**Kick-off: driverless pallet truck for a rental fleet**

A rental firm wants a driverless low-lift pallet truck to send to warehouses and freight halls for weeks at a time. Every site brings new people, who bump it, overload it and leave it to the next shift. We plan 200 a year.

**What it must do**
- Carry 2,000 kg, centred 500 mm from the fork heel, on level indoor floors.
- Enter ISO 6780 pallets of 1,200 x 1,000 mm from the long side. Their openings are 100 mm high, above bottom boards of 22 mm.
- Lift at least 100 mm.
- Travel at 1.1 m/s or more, loaded.
- Work eight hours on a charge. The firm's logs show an average draw of 600 W, and its chargers are 24 V.

**Where it must fit**
- No more than 1,900 mm long, 950 wide and 2,250 high, to pass the sites' doors.
- No more than 650 kg empty, for the firm's tail lifts.

**People**
- It works among pedestrians, to ISO 3691-4.
- When the automatic mode gives up, anyone on site must be able to lead it away by hand, with the protection still live.
- One travelling fitter with hand tools must be able to change the battery on site.

**Money and shop**
- Works cost: 17,000 euros a truck at most. Tooling: 90,000 euros in all.
- We are a plate and welding shop that builds industrial trucks. Our milling machine takes flat plates, but its spindle can't reach inside a welded frame.

Please come back with a layout, the load cases, and a plain list of what is met and what still has to be tested.

# The design

## Where 2,000 kg lands

I measure along the truck in mm from the seam between drive and load section, positive toward the fork tips. The heel is at 230, so the load's centre is at 730. The drive wheel stands at -165. The load rollers centre on 960 with the forks down and about 894 with them up.

- Raised, the rollers take 895/1,059 of 19.6 kN, or 16.6 kN. Even with the truck's whole weight added, each of the four carries 5.6 kN; they are rated 6.9.
- Lowered, the drive wheel takes 20% of the load, 4.0 kN. With all the truck's weight that makes 9.8 kN, against the gearbox's 12.

## Choices that fix the layout

| Question | Option | At the brief's limits | Result |
|---|---|---|---|
| What holds the load up? | Counterweight behind a mast | With 950 forks, 950 of body is left: 650 kg x 0.95 m = 618 kg m, against at least 2,000 x 0.5 = 1,000 | Tips over |
| | Rollers in the forks | 16.6 kN goes straight to the floor | Chosen |
| How does it steer? | Two fixed wheels at different speeds | Their axle line never meets that of the load rollers, so laden rollers must slide sideways | Rejected |
| | One steered drive wheel | It turns about a point on the rollers' line | Chosen |
| What raises the fork tips? | A cylinder in each fork | 35 kN at 165 bar needs a 52 bore; the fork has 51 of height inside | Doesn't fit |
| | One cylinder and push rods | A 28 rod fits | Chosen |
| Large covers? | Injection moulded | Large moulds would use up most of the tooling money | Rejected |
| | Thermoformed | Simple tools, enough for 200 a year | Chosen |

## One cylinder lifts both ends

The cylinder pushes the load section up. Two pairs of levers on a common torque tube and two upper links keep it upright, and the levers push rods that swing a rocker down near each fork tip. The heel rises 120 and the load rollers give 117.

- **Cylinder:** payload and load section, estimated at 283 kg, weigh 22.4 kN. On a 45 plunger (1,590 mm²) that is 141 bar. The relief valve, at 165, refuses overloads only from 107 to 120% of 2,000 kg, as friction varies. For a jolt of 210 bar, the barrel's thinnest wall, 5, sees 21 x 54 / (2 x 5) = 113 MPa.
- **Rods:** each rocker has 130 of reach and 29 of lever, so 7.8 kN at the floor asks 35 kN of the rod, about 37 with the truck's own weight. The 16.4 neck sees 37,000 / 211 = 175 MPa. Pinned 754 apart, a 28 rod buckles only at about 110 kN.
- **Pivots:** two dry bushes of 25 x 25 share 37 kN, at 30 MPa. Those in the torque tube, one of 30 at each end in a seat 26 deep, see at least 37,000 / (30 x 26) = 47 MPa and must be rated for it. They need no grease, which suits a truck that nobody on site looks after.
- **Forks:** 85 high when lowered. With the load rollers up on a 22 board, the tips reach 111 under a deck at 122. An entry roller in each nose helps the tip onto the board.

## Motors against what they must move

| Axis | Needs | Has |
|---|---|---|
| Traction | 2% rolling resistance of 2,593 kg is 509 N, or 59 N m at a 230 wheel | 4.5 N m x 30 x 0.8 = 108 N m rated |
| Steering at standstill | 12 kN x 0.6 x 19 mm = 137 N m | 51 N m x 84/21 = 204 N m |
| Lift | 22.4 kN, or nearly 25 with friction | 26 kN at the relief valve; to be tested at full load |
| Parking brake | No more than the gearbox's 450 N m | 12 N m x 30 = 360 N m |

At 3,200 rpm the wheel gives 1.28 m/s. The drive hangs in a crossed roller bearing of 76.8 kN static rating. Two sprung castors beside it steady the truck.

## Meeting people

Two safety scanners stand at the bumper's corners, 5 outboard of the flanks, so that each fan of 270° runs from straight across to straight back. The bumper round them sets the width, 850. A contact strip leads the bumper's steel by at least 19 and yields 18 after it switches. Neither fan sees the path ahead of the fork tips, so that side needs safety-rated detection of its own, which a pallet on the forks must not blind; its place, its price and how it tells a pallet from a person have to be worked out. The model below still lacks this and the other changes I ask for, and all of them must be in it before release.

Someone leading the truck stands in the scanners' fields. It then creeps at 0.1 m/s: 10 mm in a response of 0.1 s, then 4 mm at 1.2 m/s² (3.1 kN of braking on 2,593 kg), 14 in all. At a friction of 0.6 that needs 5.2 kN on the drive wheel; what the castors' springs leave it with the forks up must be worked out. With the fields clear, hand speed is 0.3 m/s.

The tiller turns only a sensor, so no kick from the wheel reaches the hand. A gas spring stands it up when released, which applies the brake. Two steel posts carry the control box above the battery, and the height limit leaves room for the navigation lidar on top.

## What each family is made of

| Pieces | Material | Process and what it asks |
|---|---|---|
| Shell, battery box, bumper | S235, mostly 5 to 8 | Laser, bent, welded; the 8 shell takes the knocks |
| Deck | S355, 20 | Bearing seat milled in the loose plate, since no spindle reaches it later; welds stay away from the seat |
| Forks, levers | S355, 6 and 12 | Laser, forks folded; lever holes reamed after welding |
| Rockers | 42CrMo4 | Investment cast, quenched and tempered, bores ground |
| Rods and eyes | C45 | Turned and milled |
| Main pins | 42CrMo4 | Turned from tempered bar, ground |
| Ring gear, pinion | 42CrMo4 | Hobbed |
| Posts | S235 tube, 100 x 40 x 4 | Bent |
| Red cover, cowl | ABS, 3 | Thermoformed, routed |
| Nose, belly pad | ABS | Small moulds, drafted walls |
| Tiller shells, throttle wings | PA6-GF30 | Small moulds |

Bought as tested units: motors, gearbox, steering bearing, wheels, power pack, battery, controllers, scanners and lidars.

## Leads that cross moving joints

- Six leads cross the steering joint in one free arch, 275 long. Its clamps are 233 apart straight ahead and 226 at either lock, so steering only slackens it.
- The battery and fork leads hang in a loop for the lift.
- The hose, rated 225 bar, makes one bend between two swivel elbows.
- Leads to the control box run inside the posts, where passing loads can't snag them.

## Order of building, and of repair

1. Mill the loose deck, then weld, ream and coat the frames.
2. Fit the posts, controllers and power pack; hang the drive and castors.
3. Pin in the cylinder, then join the load section by its levers, links and plunger.
4. Add the tiller, control box, battery, bumper and covers.

For a battery change, the fitter pulls the plug, takes off a hatch with six screws, undoes four bolts and slides the battery out over the forks.

## Check against the brief

| Target | Verdict |
|---|---|
| 2,000 kg at 500 mm | Not yet shown in full: rollers, cylinder and rods carry it by the sums above, with the present linkage only. Bending of the forks, rockers, levers and torque tube's shaft must be worked out, up to the relief valve's 120%; the changed linkage must be calculated too, then lifting and proof load tested |
| Pallet entry | Not met with the forks down: the tips pass 11 mm under the deck, but the lowered rockers, 16 above the floor, rub on a 22 board as the rollers come off it, unless the forks go in raised by about 8, which leaves the tips only 3. The rockers' pivots and the fork sides beside them, 18 up, must rise to clear the board. The rods' eyes already pass just under the forks' tops, so this takes a shorter lever and thinner pins and eyes, all under more load; the linkage has to be worked out again, then tested |
| Lift of 100 mm | Met: 117 at the rollers, 120 at the heel |
| 1.1 m/s | Met: 1.28 |
| Eight hours at 600 W, 24 V | Met by calculation, to be tested: the battery holds 280 Ah, and with a fifth lost to ageing 24 x 280 x 0.8 = 5.4 kWh against 4.8. 210 Ah would give 5.0 kWh, enough only if a new battery gives all but its last 5%; ageing would use that up. Eight common cells of 280 Ah, each 174 x 72 x 207, take 348 x 144 x 414 of the battery's 510 x 174 x 497. The firm must still say whether its chargers suit such lithium cells |
| 1,900 x 950 x 2,250 | Met: 1,725 x 850 x 2,040 |
| 650 kg | Estimated at 593, without the changes I ask for, which must stay within the 57 left; to be weighed |
| ISO 3691-4 | Not met fork-first, until that path is watched; the rest to be tested, stopping distances above all |
| Leading by hand | Provided with protection live, but not yet fork-first; to be tested with untrained people |
| Battery change by one fitter | Not met by one person alone, to be tested: it weighs about 133 kg and needs a support on the forks. It must come apart into packs of about 25 kg, at the cost of more plugs and room; whether 280 Ah in such packs fits the battery box must be checked |
| 17,000 euros a truck | Not costed; served by laser-cut steel and bought drives. Parts and hours must be priced before release |
| 90,000 euros of tooling | Not costed; served by thermoformed covers, five small moulds and one wax die for the rockers. Toolmakers must quote before any is ordered |

Trade-offs I accept, except the first two, which stay open:
- Lowered, the rockers clear the floor by only 16, until their pivots rise.
- The seam opens from 4 to 11 at half lift and closes again, so it must be judged as a finger trap. A soft lip along its sides and top must keep fingers out at every height; whether it spans 11 and still folds into 4 has to be tried.
- Leading by hand is slow.
- The cylinder goes in from the load side, so replacing it means parting the two sections.

design.py (build123d, millimetres) builds the pieces and their assembly, and ends with product, the parts list, where each made piece names the folder of its shop programs. Part 1 of 6:

FILE: design.py
"""Autonomous low-lift pallet truck, 2,000 kg. x across, y from the tiller to the fork tips, z up; y = 0 is the seam between drive and load section."""
import functools
import math

from build123d import *

SIDES = (-1, 1)
UP, DOWN, RIGHT, LEFT, AHEAD, BACK = (0, 0, 1), (0, 0, -1), (1, 0, 0), (-1, 0, 0), (0, -1, 0), (0, 1, 0)
ON = (Align.CENTER, Align.CENTER, Align.MIN)
PLAY = 0.04  # comes off every running shaft and spigot
TIGHT = 0.05  # a pin's seat in the one cheek that keeps it from turning
FIT_UP = 0.2  # play of a welded tube or tab in its cut hole
PANEL_HOLE, SMALL_PANEL_HOLE = 22.3, 16.2  # for switches to IEC 60947-5-1
G_QUARTER = 13.157  # G1/4 port to ISO 228
DRAFT = 0.07  # slope of moulded side walls
SLEEVE_D = 8  # steel sleeves take the screws' squeeze off the plastics
CLEAR = {3: 3.4, 4: 4.5, 5: 5.5, 6: 6.6, 8: 9, 10: 11, 12: 13.5}  # clearance holes
CIRCLIP = {16: (15.2, 1, 2.2), 20: (19, 1.2, 2.6), 25: (23.9, 1.2, 3), 30: (28.6, 1.5, 3.5)}  # DIN 471: groove, thickness, width

# Drive frame
HALF, SHELL_T, SEAM, FRONT, CORNER_R = 340, 8, 4, -345, 64
INNER = HALF - SHELL_T
BELLY, SKIRT_TOP, FRAME_TOP = 30, 250, 820
SLANT_FOOT, SLANT_HEAD = -260, -140
VENT_AT, VENT_PITCH, VENT_COUNT, VENT_SLOT, VENT_SLOPE = (-105, 286), 20, 4, (76, 9), 30
SERVICE_SOCKET, SIDE_SCREW, SKIRT_DRAIN = (-52, 222), (-158, 463), (68, 139)
ACCESS_D = 35  # plugged holes in line with the levers' pins, for reamer and press
WALL_T = 10
WALL_Y = -SEAM - WALL_T
DECK_FOOT, DECK_T, DECK_RECESS, DECK_HOLE, DECK_FRONT, DECK_PORT = 311, 20, 5, 160, -294, (-290, -52)
DECK_Z, DECK_TOP = DECK_FOOT + DECK_RECESS, DECK_FOOT + DECK_T  # the steering bearing's seat, and the upper face
DECK_CLAMPS = [(s * 190, y) for s in SIDES for y in (-90, -250)]  # hold the deck down while its seats are cut
TOP_Z, TOP_T = 805, 10
TOP_FACE = TOP_Z + TOP_T
GUSSET_X, GUSSET_T = (-54, 62), 8  # the right one stands off, so that the lift switch's head is twice its range clear of steel
LIFT_SWITCH, LIFT_SWITCH_REACH = (-42, 782), GUSSET_T + 16  # sees the lift lug's top edge, across a gap of 3, just before the end of the stroke
DOWN_SWITCH, DOWN_SWITCH_REACH = (80, 470), WALL_T + SEAM - 2  # a flush switch of range 4: it sees the bulkhead above a slot, across a gap of 2, in the last 6 of the way down
DOWN_SLOT_HALF, DOWN_SLOT_TOP = 20, DOWN_SWITCH[1] - 6  # the slot's sides and foot stay over three ranges from the face
CABLE_WAY_X, CABLE_WAY_Z, CABLE_WAY_W = -86, 620, 48  # windows for the load section's cables
BYPASS_X, BYPASS_Y, BYPASS_PITCH, BYPASS_FOOT = CABLE_WAY_W / 2 + 4, -104, 8, CABLE_WAY_Z - 55  # the fixed leads pass on either side of those cables, which rise with the forks

# Covers
COVER_T, COVER_HALF, COVER_BACK, COVER_FOOT, COVER_TOP = 3, 331, -145, 251, 728
JOINT_Y, JOINT_RISE, JOINT_GAP = -165, 11, 2  # from this y the seam between cover and cowl rises toward the nose, by this angle
COVER_ROWS = (  # height; y of the middle, of the flank and of the corner; length of the corner
    (230, -338, -338, -336, 62), (280, -322, -328, -332, 62), (330, -309, -312, -326, 62), (380, -303, -296, -320, 60), (430, -299, -284, -314, 58), (480, -294, -274, -300, 56),
    (530, -288, -262, -258, 52), (580, -280, -251, -238, 48), (630, -271, -241, -224, 44), (680, -260, -230, -210, 40), (730, -248, -219, -196, 36), (780, -235, -207, -182, 32))
FACET_TURN, FACET_SETBACK, FACET_FOOT, FACET_BLEND, SHOULDER_FALL = 25, 10, 518, 8, 56  # a flat takes off each corner of cowl and cover, along the shell's slanted edge, and runs out on the shoulder
COVER_SCREW_X, COVER_SCREW_Z, COVER_LAND = 148, 716, -230
COVER_PEG, TAB_SCREWS, TAB_T = (-210, 400), (-180, -162), 6
COWL_ROWS, COWL_EDGE = ((732, -248, -219, -196, 36), (TOP_FACE + COVER_T, -234, -205, -172, 30)), 14
COWL_TOP = COWL_ROWS[-1][0]
COWL_SCREWS = [(s * 270, y) for s in SIDES for y in (-45, -135)]
COWL_STOP, COWL_KEY, COWL_HOLE = (205, -150), (-205, -95), 44
NOSE_ROWS = ((660, 26, -270), (674, 68, -285), (696, 98, -294), (726, 115, -300), (757, 121, -303), (794, 125, -287), (816, 125, -268), (830, 121, -246))  # height, half width, front
NOSE_CREASE = 4  # the row where bowl and brow meet
NOSE_BACK, NOSE_SCREW, NOSE_SEAT = -186, (98, -199), TOP_FACE + 14

# Bumper
BUMPER_TOP, BUMPER_T, BUMPER_HALF, BUMPER_FRONT, BUMPER_R = 142, 8, 425, -545, 135  # the outline is the contact strip's
BUMPER_KNEE, BUMPER_FLARE, BUMPER_RETURN = -330, 30, 110  # behind the scanners its sides turn in to the shell: from this y, by this angle, for this length
EDGE_REACH, EDGE_LIP, EDGE_GRIP = 25, 3, 6  # the strip leads all steel, and gives 18 once it has switched
TRAY_Z, TRAY_T, TRAY_LEDGE, RAIL_HALF, RAIL_FRONT, RAIL_TOP, RAIL_T, RAIL_R = 56, 6, 2, 400, -475, 90, 5, 100
TRAY_TOP = TRAY_Z + TRAY_T
BUMPER_BOLTS = [(x, 119) for x in (-145, -50, 50, 145)]
BUMPER_PORTS = [(s * 202, TRAY_TOP + 20) for s in SIDES]
BUMPER_POSTS = [(s * x, y) for s in SIDES for x, y in ((105, -440), (250, -374))]  # the outer pair stands close beside the scanners, just out of their fans
SCANNER_AT, SCANNER_TURN = (HALF + 5, -385), 45  # outboard of the flanks, and turned so that each fan of 270 degrees runs from straight across to straight back
SCANNER_W, SCANNER_H, SCANNER_BASE, SCANNER_NOSE_R, SCANNER_HOLES = 80, 95, 53, 25, [(x, y) for x in (-27, 27) for y in (-22, 22)]
SCANNER_Z, SHOE_T = BUMPER_TOP - BUMPER_T - 2 - SCANNER_H, 5  # each stands in a shoe that hangs through the tray, no lower than the shell's edge

# Load frame
BOX_HALF, BOX_T, BOX_FOOT, BOX_TOP, HEEL = 336, 6, 50, 805, 230
BOX_INNER, BOX_FRONT = BOX_HALF - BOX_T, BOX_T  # the bulkhead's face is y = 0; the seam opens from 4 to 11 at half lift
HAND_HOLE = (124, 631)
FLOOR_Z, FLOOR_T = 195, 8
LID_T, LID_SCREWS = 4, [(s * 250, 32) for s in SIDES]
BATTERY_HALF, BATTERY_Y, BATTERY_TOP, BATTERY_FOOT, PLUG_AT = 255, (46, 220), 700, 8, (CABLE_WAY_X, 125)
BATTERY_BOLTS = [(s * (BATTERY_HALF + 16), y) for s in SIDES for y in (70, 192)]
HATCH_WAY, HATCH_LAP = 288, 30  # the battery slides out over the forks, clear of the control box
HATCH_SCREWS = [(s * (HATCH_WAY + HATCH_LAP / 2), z) for s in SIDES for z in (240, 500, 760)]
PALLET_SENSOR_Z, FLOOR_PORT, FORK_PORT, BRACE_PORT = 95, (CABLE_WAY_X, 28), (52, 36), (34, 172)  # the sensor faces a standing pallet's middle block and a carried one's deck
FORK_X, FORK_W, FORK_T, FORK_R, FORK_L, FORK_TOP, FORK_LOW, TIP_LOW = 245, 170, 6, 10, 950, 85, 28, 18  # enters the long side of a 1200 x 1000 pallet to ISO 6780
TIP, TIP_L, TIP_W, TIP_STRAIGHT, TIP_HIGH, TIP_SENSOR_Z = HEEL + FORK_L, 110, 96, 28, 35, 58  # the nose sweeps up to pass over a bottom board of 22
ENTRY_AXLE, ENTRY_D, ENTRY_W, ENTRY_PIN_D, NOSE_HALF = (TIP - TIP_L + 15, 39), 50, 100, 16, FORK_W / 2 - FORK_T  # a roller that lifts the tip onto the board
HEEL_T, HEEL_FRONT, DOUBLER_T, BULKHEAD_FOOT, BRACE_T = 15, 92, 10, 160, 12
BRACE_X, TIE_Z, TIE_T = FORK_X - FORK_W / 2 - BRACE_T / 2, 54, 8

# Lift linkage: pivots as (y, z), forks lowered
LIFT, LOAD_CENTRE = 120, 500
LEVER_AXLE, LEVER_TIP, ROD_HEEL = (125, 117), (-120, 177), (64, 62)
ROCKER_AXLE, ROD_TOE, BOGIE_AXLE = (830, 36), (818, 65), (960, 40)
LINK_RISE, BOGIE_TILT = 443, (0, 13.3, 27.2, 42.9, 62.2)  # the bogie's angle to its rocker at each quarter of the lift
LINK_AXLE, LINK_TIP = ((y, z + LINK_RISE) for y, z in (LEVER_AXLE, LEVER_TIP))
LINK_X, LINK_T, LINK_R = 317.3, 15, 21
STUD_COLLAR, STUD_PLAY, STUD_FLOAT = 5, 0.2, 4.2  # the box's stud locates a link; on the drive frame's it floats each way by more than the two welded frames stray
FLOAT_COLLAR = INNER - LINK_X - LINK_T / 2 - STUD_FLOAT
STUD_CLIP, FLOAT_CLIP = STUD_COLLAR + LINK_T + 2 * STUD_PLAY, FLOAT_COLLAR + LINK_T + 2 * STUD_FLOAT
PIN_D, BUSH_D, LEVER_SHAFT_D, SET_GROOVE = 20, 23, 30, (0.5, 5.4)  # the set screws' grooves: depth and width
MAIN_PIN_D, MAIN_BUSH_D, MAIN_BUSH_L = 25, 28, 25  # two bushes at each pivot that takes a rod's 37 kN: 30 MPa
EYE_W, EYE_R, EYE_L, LEVER_T, LUG_T, LUG_BOSS_D = 2 * MAIN_BUSH_L, 17.5, 76, 12, 25, 42
JAW, LUG_BOSS_L = EYE_W + 2, EYE_W - 3
JAW_X = JAW / 2 + LEVER_T / 2
TUBE_SHIM, SHAFT_SPARE = 2, 2  # each side, for the welded box's width: the shims are picked to leave 0.5, and the shaft, which its set screws locate, has its circlips stand off
TUBE_D, TUBE_BUSH_D, TUBE_HALF, SHAFT_CLIP = 60, 34, BOX_INNER - HEEL_T - TUBE_SHIM - 2.5, BOX_HALF + SHAFT_SPARE
ROCKER_R, ROCKER_END, ROCKER_HALF, ROCKER_EAR, ROCKER_ARM, ROCKER_BRIDGE = 20, 19, 68, (JAW / 2, 44), (49, 63), (17, 35)  # ear and arm from x to x; bridge from y to y
EAR_BACK, EAR_X = 12, sum(ROCKER_EAR) / 2
EYE_WAIST_R, EYE_WAIST_ANGLE = 14, 48  # the eye's waist clears the rocker's shaft
ROD_D, ROD_THREAD, ROD_THREAD_L, EYE_THREAD_L, ROD_IN, ROD_NUT_H = 28, 20, 50, 34, 26, 10
ROD_SPAN = math.dist(ROD_HEEL, ROD_TOE)
ROLLER_D, ROLLER_W, ROLLER_PITCH, BOGIE_T, SHIM_T = 80, 70, 104, 10, 2
BOGIE_X, DOUBLER_X = ROLLER_W / 2 + SHIM_T + BOGIE_T / 2, FORK_W / 2 - FORK_T - DOUBLER_T / 2

# Lift cylinder, heights from its lower pin. 2,000 kg ask 141 bar, 155 with friction; the relief, at 165, refuses 107 to 120% of that load. Barrel and hose bear the 210 of a jolt behind the check valve
RAM_Y, RAM_Z, RAM_L, RAM_LUG_T = -46, 358, 280, 15
RAM_LUG_HOLE = PIN_D + 0.25  # drilled before welding and held in line by the jig's mandrel: the pins go in and out by hand, and their load never reverses
RAM_PIN_L, RAM_FLANGE_D, RAM_FLANGE_T, RAM_KEEPER = 75, 42, 3, 16  # the flange's screw goes into the lug this far behind the pin
PLUNGER_D, BARREL_D, BARREL_BORE, GLAND_D = 45, 68, 54, 78
SPIGOT_D, GUIDE_BUSH_D, SEAL_D, WIPER_D = BARREL_D - 4, PLUNGER_D + 5, PLUNGER_D + 10, PLUNGER_D + 8
RAM_LUG_X, LIFT_LUG_SLOT = PLUNGER_D / 2 + 1.5 + RAM_LUG_T / 2, (RAM_Z + RAM_L - 70, RAM_Z + RAM_L + 26)
JAW_HALF, BOGIE_HALF, RAM_HALF = JAW / 2 + LEVER_T, ROCKER_ARM[1], RAM_LUG_X + RAM_LUG_T / 2  # half the packs that the pins pass through
RAM_PORT, BARREL_Z, RAM_FLOOR, COLLAR_H, GLAND_Z, GLAND_TOP = 37, 50, 56, 6, 148, 248
BARREL_TOP, PORT_FACE, PORT_FACE_D, OIL_POCKET = RAM_FLOOR + COLLAR_H + LIFT, 31.5, 22, 24
WIPER_FOOT, WIPER_H, WIPER_MOUTH, WIPER_LAND = 4, 7, PLUNGER_D + 5, 1.5  # the wiper's lip stands out of an open mouth, above all steel
O_RING_Z, SEAL_Z, WIPER_Z = 174, 227, GLAND_TOP - WIPER_LAND - WIPER_FOOT
SPANNER_D, SPANNER_DEPTH, SPANNER_Z = 6, 6, 205  # two blind holes in the gland take the pin of a hook spanner to DIN 1810 B
PUMP_AT, PUMP_Z, PUMP_EAR, PUMP_EAR_T, PUMP_TIES, PUMP_RELAY = (200, -72), 545, 68, 10, [(-43, 0), (43, 0)], (-69, -25)
TANK_SCREWS = [(x, y) for x in (-46, 46) for y in (-46, 46)]
PUMP_PORT, ELBOW_RISE, ELBOW_LEG = (-41.5, -55), 23, 35  # the two elbows lie in one upright plane, and the hose makes one bend of R100

# Drive unit
STEER_Y, WHEEL_D, WHEEL_W, WHEEL_PCD = -165, 230, 75, 80
AXLE_Z = WHEEL_D / 2
SLEW_BORE, SLEW_D, SLEW_W, SLEW_INNER_PCD, SLEW_OUTER_PCD, SLEW_PITCH = 90, 210, 25, 112, 187, 147.5
SLEW_Z, SLEW_SEAT = DECK_Z - SLEW_W, SLEW_D + 0.1
MODULE, RING_TEETH, PINION_TEETH, BACKLASH, RING_W = 2.5, 84, 21, 0.12, 22
RING_Z, RING_SINK = SLEW_Z - 2 - RING_W, (15, 9)
PINION_X = -MODULE * (RING_TEETH + PINION_TEETH) / 2
PINION_BORE, PINION_HUB_D, PINION_HUB_L, PINION_W, PINION_KEY, ROTOR_KEY = 25, 40, 12, RING_W + 2, (8, 7, 32, 4), (6, 6, 20, 3.5)  # keys: width, height, length, depth in the shaft
PINION_Z = RING_Z - 1 - PINION_HUB_L
PINION_KEY_Z, PINION_KEYWAY = PINION_Z + (PINION_HUB_L + PINION_W) / 2, PINION_BORE / 2 + PINION_KEY[1] - PINION_KEY[3] + 0.3
GEARHEAD_NOSE, GEARHEAD_SCREWS = 48, [(x, y) for x in (-28, 28) for y in (-40, 40)]
CASE_Z, CASE_PILOT, CASE_PCD, CASE_ANGLES, LAY_X = 236, 70, 170, (70, 115, 160, 200, 245, 290), 68
SPUR_RATIO, TRACTION_RATIO = 56 / 12, 30
SPUR_Z, BEVEL_Z, WHEEL_FACE = (CASE_Z + 7, CASE_Z + 25), (AXLE_Z + 44, AXLE_Z + 68), 20
MOTOR_Z, MOTOR_TOP, MOTOR_PCD, MOTOR_PILOT, SHAFT_D = 347, 550, 160, 128, 19
BRAKE_H, BRAKE_PCD, HUB_SCREW, ROTOR_KEYS, HOME_REACH = 42.8, 90, 25, (318, MOTOR_TOP + 11), DECK_TOP - RING_Z - 2
ENCODER_Z, STEER_MOTOR_TOP = MOTOR_TOP + BRAKE_H, DECK_TOP + 225
STEER_PEG_D, STEER_PEG_R, STEER_PEG_ANGLE, STEER_PEG_L, HOME_X = 30, 125, 128, 60, 119  # the gearbox meets the pegs at 95 degrees
STEER_PEGS = [(STEER_PEG_R * math.cos(math.radians(STEER_PEG_ANGLE)), STEER_Y + s * STEER_PEG_R * math.sin(math.radians(STEER_PEG_ANGLE))) for s in SIDES]
CASTOR_AT, CASTOR_D, CASTOR_TRAIL, CASTOR_HUB, CASTOR_T, CASTOR_CROWN = (245, -228), 100, 28, 45, 6, 116
CROWN_Y, CASTOR_RISE, GUIDE_Z, GUIDE_L, GUIDE_D = (-30, 38), 10, 245, 100, 52
THRUST_Z, CASTOR_CLIP_Z = CASTOR_CROWN + 6, GUIDE_Z + GUIDE_L + 1.5
SPRING_Z = THRUST_Z + 11 + 5

# The drive unit's six leads cross the steering joint as one loom: a free arch from a clamp over the motor, just behind the axis, to a clamp on a stay. Steering either way only slackens it
CLAMP_D, CLAMP_W, CLAMP_L, CLAMP_RISE, CLAMP_PITCH, CLAMP_SINK = 22, 30, 50, 18, 33, 7  # DIN 3015-1, group 3
BRIDGE_SPACER, BRIDGE_T = 30, 5
BRIDGE_Z = ENCODER_Z + 3 + BRIDGE_SPACER
LOOM_TURN, LOOM_BACK, LOOM_REACH, LOOM_CLAMP_Z = -15, 22, 210, 550  # the arch points into the free bay ahead of the pump; its clamps stand this far from the axis
LOOM_X, LOOM_Y, LOOM_TOP = LOOM_REACH * math.cos(math.radians(LOOM_TURN)), STEER_Y + LOOM_REACH * math.sin(math.radians(LOOM_TURN)), BRIDGE_Z + BRIDGE_T + CLAMP_RISE
LOOM_STAY_T, LOOM_STAY_W, LOOM_STAY_X, LOOM_STAY_Y = 5, CLAMP_L, round(LOOM_X), LOOM_Y + CLAMP_RISE
LOOM_STAY_SCREWS = [(LOOM_STAY_X + s * 14, round(LOOM_STAY_Y) + 22) for s in SIDES]
MOTOR_TERMINALS, TERMINAL_R = (162, 180, 198), 62  # from the arch's direction

# Controller panel: places as (x, z)
PANEL_X, PANEL_Z, PANEL_T = (-282, -115), (345, 790), 8
PANEL_Y = WALL_Y - PANEL_T
PANEL_SCREWS = [(x, z) for x in (-270, -127) for z in (357, 778)]
TRACTION_AT, STEERING_AT, CONTACTOR_AT, FUSES_AT = (-198, 455), (-198, 595), (-155, 700), (-236, 700)
TRACTION_HOLES, STEERING_HOLES = [(x, z) for x in (-66, 66) for z in (-78, 78)], [(x, 0) for x in (-70, 70)]
TRACTION_H, TRACTION_STUDS = 58, [(24 * k, 52) for k in range(-2, 3)]  # B+, B-, U, V, W
CONTACTOR_HOLES = FUSES_HOLES = [(0, z) for z in (-48, 48)]
FUSES, FUSE_ROW = {"pump": -30, "steering": -10, "main": 10, "control": 30}, 24
HORN_AT, SAFETY_IO_AT, SAFETY_IO_H = (112, 760), (-82, 455), 62

# Tiller
TILLER_Y, YOKE_Z, YOKE_BASE_T, YOKE_R, HINGE_Z = -140, 834, 10, 66, 885
YOKE_T, YOKE_HALF, YOKE_PORT, TILLER_PIN_D, TILLER_PIN_HALF = 8, 40, -24, 16, 41
YOKE_FLOOR, YOKE_TOP = YOKE_Z + YOKE_BASE_T - HINGE_Z, 38
ARM_HALF, ARM_FRONT, ARM_BACK, ARM_T, ARM_L = 30, -26, 30, 4, 170
TILT_STOP, REST_T = 58, 8  # at the stop the hand loops pass the posts and the raised battery box by more than the 25 of ISO 13854
BRAKE_TILT, CAM_R, CAM_HUB, CAM_T = 15, 27.5, 17, 10  # the brake is on for the last 15 degrees at each end, where the cam runs 3 past the switch's face
DRIVE_TILT = (BRAKE_TILT, TILT_STOP - BRAKE_TILT)
CAM_X, CAM_SWITCH_Z, CAM_SWITCH_D, CAM_GAP = ARM_T + CAM_T / 2 - ARM_HALF, -6, 8, 1
CAM_SWITCH_REACH = ARM_BACK + YOKE_T - CAM_R - CAM_GAP
STRUT_FOOT, STRUT_HEAD, STRUT_LUG_X = (-22, -18), (0, 144), 8.6  # gas spring's eyes from the hinge
TAIL_HALF, PEG_D, TILLER_PEG_R, TILLER_PEG_L = 12, 16, 78, YOKE_Z + YOKE_BASE_T - TOP_Z
TILLER_PEGS = [(s * TILLER_PEG_R * math.sqrt(1 - ((TAIL_HALF + PEG_D / 2) / TILLER_PEG_R) ** 2), TILLER_Y - TAIL_HALF - PEG_D / 2) for s in SIDES]
HOUSING_Z, HOUSING_D, HOUSING_PCD, TILLER_SENSOR_PCD = 745, 72, 84, 62
TILLER_CLIP_Z, SPINDLE_FOOT = HOUSING_Z - 1.4, HOUSING_Z - 40
HEAD_Z, HEAD_LEAN, HEAD_T, HEAD_FACE, SHELL_SEAT = 165, 5, 3, 50, 7
HEAD_ROWS = ((-34, 48, 38, 16), (0, 68, 44, 22), (35, 80, 46, 25), (75, 82, 46, 25), (115, 76, 43, 23), (150, 54, 36, 18), (187, 47, 32, 16))  # height, half width, half depth, corner
LOOP_PATH, LOOP_D, LOOP_R, CORE_T = ((48, -2), (226, 22), (218, 104), (52, 122)), 26, 26, 6
HEAD_SCREWS = [(s * x, z) for s in SIDES for x, z in (LOOP_PATH[0], LOOP_PATH[-1])]
LOOP_SCREWS = [(s * (LOOP_PATH[1][0] + LOOP_PATH[2][0]) / 2, (LOOP_PATH[1][1] + LOOP_PATH[2][1]) / 2) for s in SIDES]
WING_ROWS, WING_SEAT = ((0, 66, 17.5), (25, 63, 16.5), (45, 55, 15.5), (60, 42, 14.5)), 30  # from the inner face: length, thickness
THROTTLE_Z, THROTTLE_HOLES, WING_X, BELLY_Z = 168, [(-20, 132), (20, 132)], 53, 192
BELLY_STEM, BELLY_STEMS, BELLY_SEAT, BELLY_STROKE = 8, [(s * 18, -s * 11) for s in SIDES], 16, 2  # two guide rods
THROTTLE_CASE = (142, 182)
HEAD_BUTTONS = [(-28, 70), (28, 70), (0, 42)]  # lift, lower, horn

# Gantry
POST_W, POST_D, POST_T, POST_CORNER, POST_BEND_R, POST_ANGLE = 40, 100, 4, 8, 300, 38
POST_X, POST_LOW_Y, POST_HIGH_Y, POST_FOOT, POST_KNEE, POST_TOP = HALF + POST_W / 2, -60, 185, 380, 815, 1800
POST_SLANT = (POST_HIGH_Y - POST_LOW_Y - 2 * POST_BEND_R * (1 - math.cos(math.radians(POST_ANGLE)))) / math.sin(math.radians(POST_ANGLE))
POST_NECK = POST_KNEE + 2 * POST_BEND_R * math.sin(math.radians(POST_ANGLE)) + POST_SLANT * math.cos(math.radians(POST_ANGLE))
POST_BOLTS, POST_INLET, POST_OUTLET, POST_PORT, NUT_T = (420, 520, 678), 715, 1560, 25, 10
CABINET_BOLTS = [(y, z) for y in (160, 195) for z in (1500, 1750)]
STOP_Z, STRIP_SCREWS, STRIP_FEED, STRIP_HOLE, CRANK_SCREW = 1356, (1475, 1765), 1620, 7, 70
CABINET_Z, CABINET_Y, CABINET_T, CABINET_SIDE_T = (1460, POST_TOP), (20, POST_HIGH_Y + POST_D / 2), 2, 3
CABINET_MID = sum(CABINET_Z) / 2
CABINET_VENTS, RESET_AT = ((80, 1752), (95, 1692)), (80, 1533)
DOOR_HALF, DOOR_H, DOOR_Y, DOOR_DEPTH, DOOR_T, OPENING = 322, 300, 8, 11, 1.5, (600, 264)
DOOR_HINGE, DOOR_HINGE_Z = (-DOOR_HALF - 5, CABINET_Y[0] - 5), (CABINET_MID - 95, CABINET_MID + 95)
SCREEN_Z, SCREEN_SIZE, SCREEN_CUT, SCREEN_GLASS = 1614, (366, 208), (334, 178), (326, 176)
SCREEN_SCREWS = [(x, z) for x in (-175, 175) for z in (-96, 96)]
LATCH_AT, LATCH_CAM, LATCH_SCREWS, START_AT = (262, 1612), 42, [(0, -22), (0, 66)], (254, 1522)
LATCH_GRIP = CABINET_Y[0] + CABINET_T - DOOR_Y
BEACON_AT, AERIAL_AT = (245, 150), (190, 170)
CHASSIS_Y, CHASSIS_SIZE, CHASSIS_T, BOSS_L = CABINET_Y[1] - CABINET_T - 15, (580, 250), 4, 15
CHASSIS_SCREWS = [(x, CABINET_MID + z) for x in (-278, 278) for z in (-113, 113)]
COMPUTER_AT, SWITCH_AT, SAFETY_AT, CONVERTER_AT, BOARD_AT = (-40, 1675), (190, 1690), (-225, 1640), (-60, 1548), (170, 1570)
COMPUTER_HOLES, SWITCH_HOLES = [(x, z) for x in (-108, 108) for z in (-45, 45)], [(x, 0) for x in (-62, 62)]
SAFETY_HOLES, CONVERTER_HOLES = [(0, z) for z in (-58, 58)], [(x, 0) for x in (-62, 62)]
LAMPS, PLUG_PITCH, PLUG_ROW = ("left strip", "left beacon", "spot lamp", "right beacon", "right strip"), 18, 30
BOARD_PLUGS = {**{name: (PLUG_PITCH * (k - 2), PLUG_ROW) for k, name in enumerate(LAMPS)}, **{name: (PLUG_PITCH * k, -PLUG_ROW) for k, name in ((-2, "supply"), (0, "start"), (1, "CAN"))}}
BOARD_SIZE, BOARD_T, BOARD_HOLES, STANDOFF_L = (110, 80), 1.6, [(x, y) for x in (-50, 50) for y in (-35, 35)], 10

# Sensor head
MAST_HALF, MAST_T, MAST_DECK, MAST_Y = 62, 3, 1932, (-212, 205)
MAST_FOOT_Y, MAST_FOOT_SCREWS, MAST_SIDE_SCREWS = (25, 125), [(x, y) for x in (-36, 36) for y in (42, 108)], [(48, 1822), (100, 1822)]
MAST_CABLE, MAST_STAYS = (0, 75), [(s * 42, 192) for s in SIDES]
LIDAR_Y, LIDAR_HOLES, LIDAR_CABLE = 112, [(x, y) for x in (-35, 35) for y in (-35, 35)], (0, 105)
SHROUD_Y, SHROUD_H, CAP_Y, TOTAL_H = (28, 205), 58, (42, 220), 2040
STAY_L, CAP_POST_L = MAST_DECK - MAST_T - POST_TOP, TOTAL_H - 5 - MAST_DECK - 2
CRADLES, CRADLE_TILT, CRADLE_SCREW, CRADLE_HOLES = ((-118, 1887), (-12, 1846)), 25, (13, 18), [(x, 0) for x in (-28, 28)]


def at(x, y, z, way=UP, across=None):
    """The place whose z axis points along way."""
    return Plane((x, y, z), x_dir=across or (BACK if abs(Vector(way).X) > 0.9 else RIGHT), z_dir=way).location


def ring(pcd, count, start=0):
    return [polar(pcd / 2, start + 360 * k / count) for k in range(count)]


def polar(r, degrees):
    return r * math.cos(math.radians(degrees)), r * math.sin(math.radians(degrees))


def shifted(points, by):
    return [(p[0] + by[0], p[1] + by[1]) for p in points]


def less(point, origin):
    return point[0] - origin[0], point[1] - origin[1]


def cradle_place(y, z):
    """Its z axis looks ahead and down, the way that the sensor on it faces."""
    return at(0, y, z, (0, *polar(1, 180 + CRADLE_TILT)))


def scanner_place(side, z=0):
    """The scanner faces along its own -y."""
    return Pos(side * SCANNER_AT[0], SCANNER_AT[1], z) * Rot(0, 0, side * SCANNER_TURN)


def crank_screw_place(x):
    """On the front of a post's slanted length."""
    y, z = polar(POST_BEND_R + POST_D / 2, 180 - POST_ANGLE)
    along = polar(CRANK_SCREW, 90 - POST_ANGLE)
    return at(x, POST_LOW_Y + POST_BEND_R + y + along[0], POST_KNEE + z + along[1], (0, y, z))


# Hole patterns that two pieces share
PANEL_TAPS = [*shifted(TRACTION_HOLES, TRACTION_AT), *shifted(STEERING_HOLES, STEERING_AT), *shifted(CONTACTOR_HOLES, CONTACTOR_AT), *shifted(FUSES_HOLES, FUSES_AT)]
CHASSIS_TAPS = [*shifted(COMPUTER_HOLES, COMPUTER_AT), *shifted(SWITCH_HOLES, SWITCH_AT), *shifted(SAFETY_HOLES, SAFETY_AT), *shifted(CONVERTER_HOLES, CONVERTER_AT)]
RING_SCREWS, SAFETY_IO_TAPS = ring(SLEW_INNER_PCD, 6, 15), shifted(SAFETY_HOLES, SAFETY_IO_AT)
*BRIDGE_SCREWS, BRAKE_SCREW = ring(BRAKE_PCD, 3, 90)
CRADLE_SCREWS = [tuple((cradle_place(*c) * Pos(0, s * CRADLE_SCREW[0], -CRADLE_SCREW[1])).position)[1:] for c in CRADLES for s in SIDES]


def outline(*corners):
    """A face through (x, y) corners; a third number rounds that corner."""
    with BuildSketch() as sketch:
        Polygon(*[c[:2] for c in corners], align=None)
        for c in corners:
            if len(c) > 2 and c[2]:
                fillet(sketch.vertices().sort_by_distance((c[0], c[1], 0))[0], c[2])
    return sketch.sketch


def both_halves(*corners):
    """The outline whose right half is given."""
    return outline(*corners, *[(-c[0], *c[1:]) for c in reversed(corners) if c[0]])


def window(x0, y0, x1, y1, r=0):
    return outline((x0, y0, r), (x1, y0, r), (x1, y1, r), (x0, y1, r))


def folded(path, t, r):
    """Section of a sheet: path is its outer face, the metal lies on the left, r is the inner bend radius."""
    ways = [(Vector(*b) - Vector(*a)).normalized() for a, b in zip(path, path[1:])]
    outer, inner = [], []
    for k, p in enumerate(path):
        a, b = ways[max(k - 1, 0)], ways[min(k, len(ways) - 1)]
        q = Vector(*p) + Vector(-a.Y - b.Y, a.X + b.X) * (t / (1 + a.dot(b)))
        bend = 0 < k < len(ways)
        outer.append((*p, bend * (r + t)))
        inner.append((q.X, q.Y, bend * r))
    return outline(*outer, *reversed(inner))


def strap(a, ra, b, rb):
    """Two round ends and their common tangents."""
    along, spread = math.degrees(math.atan2(b[1] - a[1], b[0] - a[0])), math.degrees(math.acos((ra - rb) / math.dist(a, b)))
    pa, pb = (shifted([polar(r, along + turn) for turn in turns], c) for c, r, turns in ((a, ra, (spread, 180, -spread)), (b, rb, (-spread, 0, spread))))
    with BuildSketch() as sketch:
        with BuildLine():
            ThreePointArc(*pa)
            Line(pa[2], pb[0])
            ThreePointArc(*pb)
            Line(pb[2], pa[0])
        make_face()
    return sketch.sketch


def holes(d, *points, mode=Mode.SUBTRACT):
    with Locations(*points):
        Circle(d / 2, mode=mode)


def bores(d, depth, *places):
    """Flat-bottomed holes, each from its place inward."""
    with Locations(*places):
        Cylinder(d / 2, depth, align=(Align.CENTER, Align.CENTER, Align.MAX), mode=Mode.SUBTRACT)


def tapped(d, depth, *places):
    """Blind threads at their major diameter, with the tap drill's run-on and point below."""
    pitch = {3: 0.5, 4: 0.7, 5: 0.8, 6: 1, 8: 1.25, 10: 1.5, 12: 1.75, 20: 2.5}[d]
    core, floor = d - pitch, -depth - 2 * pitch
    with Locations(*places):
        add(solid_of((0, 0), (d, 0), (d, -depth), (core, -depth), (core, floor), (0, floor - 0.3 * core)), mode=Mode.SUBTRACT)


def profile(*corners):
    """Half section through (diameter, z) corners; a third number chamfers that corner."""
    points = []
    for before, corner, after in zip((corners[-1], *corners), corners, (*corners[1:], corners[0])):
        p = Vector(corner[0] / 2, 0, corner[1])
        points += [p + (Vector(n[0] / 2, 0, n[1]) - p).normalized() * corner[2] for n in (before, after)] if len(corner) > 2 else [p]
    return Face(Wire.make_polygon(points))


def solid_of(*corners):
    with BuildPart() as part:
        revolve(profile(*corners), Axis.Z)
    return part.part


def groove(d, z):
    """Corners of a circlip's groove that begins at z, on a shaft of nominal size d."""
    root, t, _ = CIRCLIP[d]
    return (d - PLAY, z), (root, z), (root, z + t + 0.1), (d - PLAY, z + t + 0.1)


def block(x0, x1, y0, y1, z0, z1, mode=Mode.ADD):
    with Locations(((x0 + x1) / 2, (y0 + y1) / 2, (z0 + z1) / 2)):
        Box(abs(x1 - x0), abs(y1 - y0), abs(z1 - z0), mode=mode)


def studs(d, length, *places):
    with Locations(*places):
        Cylinder(d / 2, length, align=ON)


def gear_outline(teeth):
    """Involute teeth of 20 degrees, the first on the x axis."""
    r = MODULE * teeth / 2
    base, root, tip = r * math.cos(math.radians(20)), r - 1.25 * MODULE, r + MODULE
    involute = lambda a: math.tan(a) - a
    half = lambda radius: math.degrees((math.pi * MODULE / 2 - BACKLASH) / (2 * r) + involute(math.radians(20)) - involute(math.acos(min(base / radius, 1))))
    foot = root + 0.45 * MODULE
    flank = [(root, half(foot) + math.degrees(0.42 * MODULE / root)), (root + 0.13 * MODULE, half(foot) + math.degrees(0.14 * MODULE / root)), (foot, half(foot)), (r, half(r)), (tip, half(tip))]
    edges = []
    for k in range(teeth):
        mid = 360 * k / teeth
        rise, fall = ([polar(radius, mid + s * a) for radius, a in flank] for s in SIDES)
        edges += [Edge.make_three_point_arc(*rise[:3]), Edge.make_three_point_arc(*rise[2:]), Edge.make_line(rise[4], fall[4]), Edge.make_three_point_arc(*fall[:1:-1]),
                  Edge.make_three_point_arc(*fall[2::-1]), Edge.make_line(fall[0], polar(root, mid + 360 / teeth - flank[0][1]))]
    return Face(Wire(edges))


def front_points(row, half, back):
    """Points round the plan of a cover at one height, from the left rear edge to the right one. The sides lean in for draft."""
    z, middle, flank, corner, length = row
    side = lambda y: half - 0.035 * (back - y)
    guide = [(50, middle), (140, middle + 3), (205, flank), (half - 0.95 * length, corner - 2), (side(corner), corner + 0.15 * length), (side(corner + length), corner + length)]
    guide = [Vector(-guide[0][0], middle), *(Vector(*p) for p in guide), Vector(half, back)]
    points = []
    for a, b, c in zip(guide, guide[1:], guide[2:]):
        start, end = (a + b) / 2, c if c is guide[-1] else (b + c) / 2
        points += [start * (1 - t) ** 2 + b * (2 * t * (1 - t)) + end * t**2 for t in (0, 1 / 3, 2 / 3)]
    points.append(guide[-1])
    return [Vector(-p.X, p.Y, z) for p in points[:0:-1]] + [Vector(p.X, p.Y, z) for p in points]


def front_sections(rows, half, back, wall=0.0, lean=0.0):
    """Closed sections of a cover's outer face, or of its inner face one wall further in. lean: draft of its sides and back as it rises."""
    grid, wires = [front_points(row, *(size - lean * (row[0] - rows[0][0]) for size in (half, back))) for row in rows], []
    for k, points in enumerate(grid):
        below, above, moved = grid[max(k - 1, 0)], grid[min(k + 1, len(grid) - 1)], []
        for i, p in enumerate(points):
            along = (points[min(i + 1, len(points) - 1)] - points[max(i - 1, 0)]).normalized()
            inward, rise = Vector(-along.Y, along.X), above[i] - below[i]
            moved.append(p + inward * (wall * math.hypot(1, rise.dot(inward) / rise.Z)))
        wires.append(Wire([Edge.make_spline(moved, parameters=list(range(len(moved)))), Edge.make_line(moved[-1], moved[0])]))
    return wires


# Covers
COVER_RIM, COWL_RIM = (Plane((0, JOINT_Y, z), x_dir=RIGHT, z_dir=(0, *polar(way, 90 - JOINT_RISE))) for z, way in ((COVER_TOP, 1), (COVER_TOP + JOINT_GAP, -1)))


def corner_facets(wall):
    """What the two flats and their shoulders take away."""
    slant = Vector(0, SLANT_HEAD - SLANT_FOOT, FRAME_TOP - SKIRT_TOP)
    foot = Vector(COVER_HALF, SLANT_FOOT - FACET_SETBACK, SKIRT_TOP) + slant * ((FACET_FOOT - SKIRT_TOP) / slant.Z)
    along = Vector(*polar(1, FACET_TURN))
    out, drop = polar(120, -SHOULDER_FALL)
    knee = -wall * math.tan(math.radians(45 - SHOULDER_FALL / 2))
    with BuildPart() as facet:
        extrude(Plane(foot, x_dir=along.cross(slant), z_dir=-along) * outline((-wall, knee, 60 + wall), (out - wall, knee + drop), (out, 400), (-wall, 400)), 160, both=True)
        mirror(about=Plane.YZ)
    return facet.part


@functools.cache
def cover_body(wall):
    """The solid that the red cover wraps, with a sunk land for each screw."""
    with BuildPart() as body:
        add(Solid.make_loft(front_sections(COVER_ROWS, COVER_HALF + 1, COVER_BACK + 30, wall)))
        add(corner_facets(wall), mode=Mode.SUBTRACT)
        fillet(body.edges(Select.NEW), FACET_BLEND - wall)
        with Locations(*[at(s * COVER_SCREW_X, COVER_LAND + wall, COVER_SCREW_Z, AHEAD) for s in SIDES]):
            Cone(8 + 0.8 * wall, 18 + 0.8 * wall, 40, align=ON, mode=Mode.SUBTRACT)
        fillet([edge for edge in body.edges(Select.LAST) if edge.geom_type == GeomType.BSPLINE], 5 - wall)
    return body.part


def make_front_cover():
    with BuildPart() as cover:
        add(cover_body(0))
        block(-HALF, HALF, FRONT - 10, COVER_BACK, COVER_FOOT, FRAME_TOP, Mode.INTERSECT)
        split(bisect_by=COVER_RIM, keep=Keep.BOTTOM)
        add(cover_body(COVER_T), mode=Mode.SUBTRACT)
        bores(SLEEVE_D + 0.5, 6, *[at(s * COVER_SCREW_X, COVER_LAND - 1, COVER_SCREW_Z, AHEAD) for s in SIDES])
        bores(CLEAR[6], 20, *[at(s * HALF, *COVER_PEG, (s, 0, 0)) for s in SIDES])  # the side screws seat on the shell, and their tips stand in these as pegs
    return cover.part


@functools.cache
def cowl_body(wall):
    """The solid that the cowl wraps."""
    (low, high), edge = COWL_ROWS, COWL_EDGE - wall
    row = lambda z: tuple(a + (b - a) * (z - low[0]) / (high[0] - low[0]) for a, b in zip(low, high))
    shoulder = high[0] - COWL_EDGE
    with BuildPart() as body:
        add(Solid.make_loft(front_sections([row(low[0] - 20), row(shoulder)], COVER_HALF + 2, 20, wall, 0.05), ruled=True))
        turns = [polar(edge, 22.5 * k) for k in range(5)]
        add(Solid.make_loft([front_sections([row(low[0] - 20), row(shoulder)], COVER_HALF + 2, 20, COWL_EDGE - out, 0.05)[1].moved(Pos(0, 0, up)) for out, up in turns]))
        add(corner_facets(wall), mode=Mode.SUBTRACT)
        fillet(body.edges(Select.NEW), FACET_BLEND - wall)
    return body.part


def make_cowl():
    with BuildPart() as cowl:
        add(cowl_body(0))
        block(-HALF, HALF, FRONT, WALL_Y - 1, COVER_TOP + JOINT_GAP, FRAME_TOP, Mode.INTERSECT)
        split(bisect_by=COWL_RIM, keep=Keep.BOTTOM)
        add(cowl_body(COVER_T), mode=Mode.SUBTRACT)
        with BuildSketch(Plane.XY.offset(COWL_TOP + 1)):
            holes(COWL_HOLE, (0, TILLER_Y), mode=Mode.ADD)
            holes(PANEL_HOLE, COWL_STOP, COWL_KEY, mode=Mode.ADD)
            holes(PEG_D + 2, *TILLER_PEGS, mode=Mode.ADD)
            holes(SLEEVE_D + 0.5, *COWL_SCREWS, *[(s * NOSE_SCREW[0], NOSE_SCREW[1]) for s in SIDES], mode=Mode.ADD)
        extrude(amount=-COVER_T - 2, mode=Mode.SUBTRACT)
    return cowl.part


def nose_body(wall):
    (low, _, _), (high, _, _), last = NOSE_ROWS[0], NOSE_ROWS[-1], len(NOSE_ROWS) - 1
    rows = [(z + (k == last) - (k == 0), half - wall * (2.2 if k < 2 else 1.1), front + wall * (1.7 if k > 5 else 1.1)) for k, (z, half, front) in enumerate(NOSE_ROWS)]
    sections = [(Plane.XY.offset(z) * both_halves((half + 3, NOSE_BACK), (half + 3 - DRAFT * (NOSE_BACK - front), front, 0.4 * half))).wire() for z, half, front in rows]
    with BuildPart() as body:
        add(Solid.make_loft(sections[:NOSE_CREASE + 1]))
        add(Solid.make_loft(sections[NOSE_CREASE:]))
        extrude(Plane.YZ * outline((NOSE_BACK, low + wall), (NOSE_BACK, high - wall), (NOSE_BACK - 120, high - wall - 2), (NOSE_BACK - 120, low + wall + 120 * DRAFT)), HALF, both=True, mode=Mode.INTERSECT)
    return body.part


def nose_screw_hole(side):
    """A spot face and the hole for the sleeve."""
    return Pos(side * NOSE_SCREW[0], NOSE_SCREW[1], NOSE_SEAT) * solid_of((0, -4), (SLEEVE_D + 0.5, -4), (SLEEVE_D + 0.5, 0), (12, 0), (14, 40), (0, 40))


def make_nose():
    seat = [(row[1] - 1.5, row[0]) for row in COVER_ROWS[8:11]]
    with BuildPart() as nose:
        add(nose_body(0))
        add(nose_body(COVER_T), mode=Mode.SUBTRACT)
        extrude(Plane.YZ * outline(*seat, (COWL_ROWS[1][1] - 1.5, COWL_TOP), (NOSE_BACK, COWL_TOP + 0.5), (NOSE_BACK, seat[0][1])), HALF, both=True, mode=Mode.SUBTRACT)
        add([nose_screw_hole(s) for s in SIDES], mode=Mode.SUBTRACT)
    return nose.part


# Drive frame
def make_chassis_shell():
    with BuildPart() as shell:
        extrude(Plane.XY.offset(BELLY) * folded([(-HALF, -SEAM), (-HALF, FRONT), (HALF, FRONT), (HALF, -SEAM)], SHELL_T, CORNER_R), FRAME_TOP - BELLY)
        with BuildSketch(Plane.YZ):
            add(outline((FRONT - 1, SKIRT_TOP), (SLANT_FOOT, SKIRT_TOP, 6), (SLANT_HEAD, FRAME_TOP), (FRONT - 1, FRAME_TOP)))
            with Locations(*[(VENT_AT[0], VENT_AT[1] + k * VENT_PITCH) for k in range(VENT_COUNT)]):
                SlotOverall(*VENT_SLOT, rotation=VENT_SLOPE)
            holes(CLEAR[10], *[(POST_LOW_Y, z) for z in POST_BOLTS], mode=Mode.ADD)
            holes(POST_PORT, (POST_LOW_Y, POST_INLET), mode=Mode.ADD)
            holes(PIN_D + FIT_UP, LINK_TIP, mode=Mode.ADD)
            holes(6, COVER_PEG, SIDE_SCREW, mode=Mode.ADD)
            holes(ACCESS_D, LEVER_TIP, mode=Mode.ADD)
        extrude(amount=HALF, both=True, mode=Mode.SUBTRACT)
        bores(18, SHELL_T, at(-HALF, *SERVICE_SOCKET, LEFT))
        bores(8, SHELL_T, *[at(x, FRONT, z, AHEAD) for x, z in BUMPER_BOLTS])
        bores(17, SHELL_T, *[at(x, FRONT, z, AHEAD) for x, z in BUMPER_PORTS])
        bores(20, SHELL_T, at(SKIRT_DRAIN[0], FRONT, SKIRT_DRAIN[1], AHEAD))
    return shell.part


def make_frame_wall():
    with BuildPart() as wall:
        with BuildSketch(Plane.XZ):
            add(both_halves((INNER, BELLY), (INNER, 565), (284, 565, 8), (284, 678, 8), (INNER, 678), (INNER, COWL_TOP)))
            for s in SIDES:
                add(window(s * FORK_X - JAW_HALF - 4, 108, s * FORK_X + JAW_HALF + 4, 246, 8), mode=Mode.SUBTRACT)
            add(window(-43, RAM_Z + 21, 43, 794, 10), mode=Mode.SUBTRACT)
            add(window(CABLE_WAY_X - CABLE_WAY_W / 2, CABLE_WAY_Z - 60, CABLE_WAY_X + CABLE_WAY_W / 2, CABLE_WAY_Z + LIFT + 45, 10), mode=Mode.SUBTRACT)
            holes(8, *PANEL_SCREWS, HORN_AT)
            holes(4, *SAFETY_IO_TAPS)
            holes(12, DOWN_SWITCH)
            holes(10, *[(PUMP_AT[0] + s * PUMP_EAR, PUMP_Z) for s in SIDES])
        extrude(amount=WALL_T)
    return wall.part


def make_deck():
    with BuildPart() as deck:
        with BuildSketch():
            add(both_halves((INNER, WALL_Y), (INNER, COVER_BACK + 10), (300, COVER_BACK - 25, 20), (300, -262, 30), (200, -278), (110, DECK_FRONT)))
            holes(16, DECK_PORT)
            holes(DECK_HOLE, (0, STEER_Y))
            holes(CLEAR[8], *DECK_CLAMPS)
            holes(8, *shifted(ring(SLEW_OUTER_PCD, 12, 15), (0, STEER_Y)))
            holes(GEARHEAD_NOSE, (PINION_X, STEER_Y))
            holes(6, *shifted(GEARHEAD_SCREWS, (PINION_X, STEER_Y)))
            holes(12, (HOME_X, STEER_Y))
            holes(CLEAR[12], *STEER_PEGS)
            holes(6, *LOOM_STAY_SCREWS)
            holes(GUIDE_D + FIT_UP, *[(s * CASTOR_AT[0], CASTOR_AT[1]) for s in SIDES])
        extrude(amount=DECK_T)
        bores(SLEW_SEAT, DECK_RECESS, at(0, STEER_Y, 0, DOWN))  # seat and pilot of the steering bearing
    return deck.part


def make_lever_lug():
    (y, z), r = LEVER_TIP, LUG_BOSS_D / 2 + 13
    with BuildPart() as lug:
        with BuildSketch(Plane.YZ):
            add(outline((WALL_Y, DECK_FOOT), (y - 45, DECK_FOOT), (y - r, z - r, 28), (y + 22, z - r, 28), (y + 60, 252, 15), (WALL_Y, 252)))
            holes(LUG_BOSS_D + FIT_UP, LEVER_TIP)
        extrude(amount=LUG_T / 2, both=True)
    return lug.part


def lug_boss_blank(stock):
    """stock: left on the bore's wall for reaming."""
    half, bore = LUG_BOSS_L / 2, MAIN_BUSH_D - 2 * stock
    return solid_of((bore, -half, 1 + stock), (LUG_BOSS_D, -half, 1), (LUG_BOSS_D, half, 1), (bore, half, 1 + stock))


def make_lug_boss():
    return lug_boss_blank(0)


def make_cylinder_lug():
    with BuildPart() as lug:
        with BuildSketch(Plane.YZ):
            add(outline((RAM_Y - 26, DECK_TOP), (WALL_Y, DECK_TOP), (WALL_Y, RAM_Z + 21), (RAM_Y - 26, RAM_Z + 21, 20)))
            holes(RAM_LUG_HOLE, (RAM_Y, RAM_Z))
            holes(5, (RAM_Y + RAM_KEEPER, RAM_Z))
        extrude(amount=RAM_LUG_T / 2, both=True)
    return lug.part


def make_top_plate():
    with BuildPart() as plate:
        with BuildSketch():
            add(both_halves((300, WALL_Y), (300, -150, 10), (235, -182), (COVER_SCREW_X + 15, -196), (COVER_SCREW_X - 15, -196), (115, -212)))
            holes(62.2, (0, TILLER_Y))
            holes(CLEAR[6], *shifted(ring(HOUSING_PCD, 4, 45), (0, TILLER_Y)))
            holes(PEG_D + FIT_UP, *TILLER_PEGS)
            holes(44, COWL_STOP, COWL_KEY)  # room for a socket on the switches' nuts
            holes(6, *COWL_SCREWS, *[(s * NOSE_SCREW[0], NOSE_SCREW[1]) for s in SIDES], *[(s * COVER_SCREW_X, y) for s in SIDES for y in TAB_SCREWS])
        extrude(amount=TOP_T)
        with Locations(*[(x, y, TOP_T) for x, y in shifted(ring(HOUSING_PCD, 4, 45), (0, TILLER_Y))]):
            CounterSinkHole(CLEAR[6] / 2, 6.75, counter_sink_angle=90)
    return plate.part


def make_top_gusset():
    with BuildPart() as gusset:
        with BuildSketch(Plane.YZ):
            add(outline((WALL_Y, TOP_Z), (-135, TOP_Z), (-135, TOP_Z - 12, 4), (WALL_Y - 14, 715, 4), (WALL_Y, 715)))
            holes(12, LIFT_SWITCH)
        extrude(amount=GUSSET_T / 2, both=True)
    return gusset.part

def make_cover_tab():
    y = COVER_LAND + COVER_T
    with BuildPart() as tab:
        extrude(Plane.YZ * folded([(TAB_SCREWS[1] + 10, TOP_Z), (y + 26, TOP_Z), (y, COVER_SCREW_Z + 30), (y, COVER_SCREW_Z - 11)], TAB_T, TAB_T), 11, both=True)
        bores(6, TAB_T, at(0, y, COVER_SCREW_Z, AHEAD))
        bores(CLEAR[6], TAB_T, *[at(0, along, TOP_Z) for along in TAB_SCREWS])
    return tab.part


def make_steering_stop():
    """Screwed under the deck, since a seam so near would warp the bearing's seat."""
    with BuildPart() as peg:
        revolve(profile((0, 0), (STEER_PEG_D, 0, 1), (STEER_PEG_D, STEER_PEG_L, 0.5), (0, STEER_PEG_L)), Axis.Z)
        tapped(12, 24, at(0, 0, STEER_PEG_L))
    return peg.part


def make_tiller_stop():
    with BuildPart() as peg:
        Cylinder(PEG_D / 2, TILLER_PEG_L, align=ON)
    return peg.part


def make_stud(collar, clip):
    end = clip + 3.6
    with BuildPart() as stud:
        revolve(profile((0, -6), (PIN_D, -6, 0.5), (PIN_D, 0), (36, 0), (36, collar, 0.5), (PIN_D - PLAY, collar), *groove(PIN_D, clip), (PIN_D - PLAY, end, 0.8), (0, end)), Axis.Z)
    return stud.part


def make_link_stud():
    return make_stud(STUD_COLLAR, STUD_CLIP)


def make_long_link_stud():
    return make_stud(FLOAT_COLLAR, FLOAT_CLIP)


# Bumper
def bumper_path(half, front, inset=0):
    """Plan of a tier, from its left end round the front to its right one."""
    mitre = inset * math.tan(math.radians(BUMPER_FLARE / 2))
    knee = (half - inset, BUMPER_KNEE - mitre)
    right = [(half - inset, front + inset), knee, *shifted([polar(BUMPER_RETURN - mitre, 90 + BUMPER_FLARE)], knee)]
    return [(-x, y) for x, y in reversed(right)] + right


def bumper_plan(half, front, r, inset):
    """The face between a tier's edge and the shell."""
    corner, knee, end = bumper_path(half, front, inset)[3:]
    return both_halves((HALF + 1, FRONT - 1, CORNER_R + SHELL_T + 1), (HALF + 1, end[1]), end, (*knee, r - inset), (*corner, r - inset))


def scanner_plan(back, room=0):
    half = SCANNER_W / 2 + room
    return both_halves((half, -half, SCANNER_NOSE_R + room), (half, back))


def make_bumper_top():
    with BuildPart() as plate:
        with BuildSketch():
            add(bumper_plan(BUMPER_HALF, BUMPER_FRONT, BUMPER_R, EDGE_REACH))
        extrude(amount=BUMPER_T)
        with Locations(*[(x, y, BUMPER_T) for x, y in BUMPER_POSTS]):
            CounterSinkHole(CLEAR[8] / 2, 9, counter_sink_angle=90)
    return plate.part


def make_bumper_tray():
    with BuildPart() as tray:
        with BuildSketch():
            add(bumper_plan(RAIL_HALF, RAIL_FRONT, RAIL_R + RAIL_T, -TRAY_LEDGE))
            add([scanner_place(s) * scanner_plan(SCANNER_W / 2 + 2 * SHOE_T, 1) for s in SIDES], mode=Mode.SUBTRACT)
        extrude(amount=TRAY_T)
    return tray.part


def make_bumper_rail():
    with BuildPart() as rail:
        extrude(folded(bumper_path(RAIL_HALF, RAIL_FRONT), RAIL_T, RAIL_R), RAIL_TOP - TRAY_TOP)
    return rail.part


def make_scanner_shoe():
    """An angle whose foot carries the scanner and shields it from below, and whose leg is welded in the tray's window."""
    back, high = SCANNER_W / 2 + 2 * SHOE_T, TRAY_TOP + SHOE_T - SCANNER_Z
    with BuildPart() as shoe:
        extrude(Plane.YZ * folded([(-SCANNER_W / 2, -SHOE_T), (back, -SHOE_T), (back, high)], SHOE_T, SHOE_T), SCANNER_W / 2, both=True)
        extrude(scanner_plan(back), high, both=True, mode=Mode.INTERSECT)
        with Locations(*[at(x, y, -SHOE_T, DOWN) for x, y in SCANNER_HOLES]):
            CounterSinkHole(CLEAR[5] / 2, 5.65, counter_sink_angle=90)
    return shoe.part


def make_bumper_back():
    with BuildPart() as back:
        with BuildSketch(Plane.XZ):
            add(window(-255, TRAY_TOP, 255, BUMPER_TOP - BUMPER_T - 1))
            holes(CLEAR[8], *BUMPER_BOLTS)
            holes(16, *BUMPER_PORTS)
        extrude(amount=BUMPER_T)
    return back.part


def make_bumper_post():
    high = BUMPER_TOP - BUMPER_T - TRAY_TOP
    with BuildPart() as post:
        revolve(profile((0, 0), (20, 0, 0.5), (20, high, 0.5), (0, high)), Axis.Z)
        tapped(8, 18, at(0, 0, high))
    return post.part


def make_contact_strip():
    """A hollow rubber section, drawn solid, whose lips grip the top plate's edge"""
    band = lambda inset, wide: folded(bumper_path(BUMPER_HALF, BUMPER_FRONT, inset), wide, BUMPER_R - inset - wide)
    with BuildPart() as strip:
        extrude(Plane.XY.offset(-EDGE_LIP) * band(0, EDGE_REACH + EDGE_GRIP), BUMPER_T + 2 * EDGE_LIP)
        extrude(band(EDGE_REACH, EDGE_GRIP + 1), BUMPER_T, mode=Mode.SUBTRACT)
    return strip.part
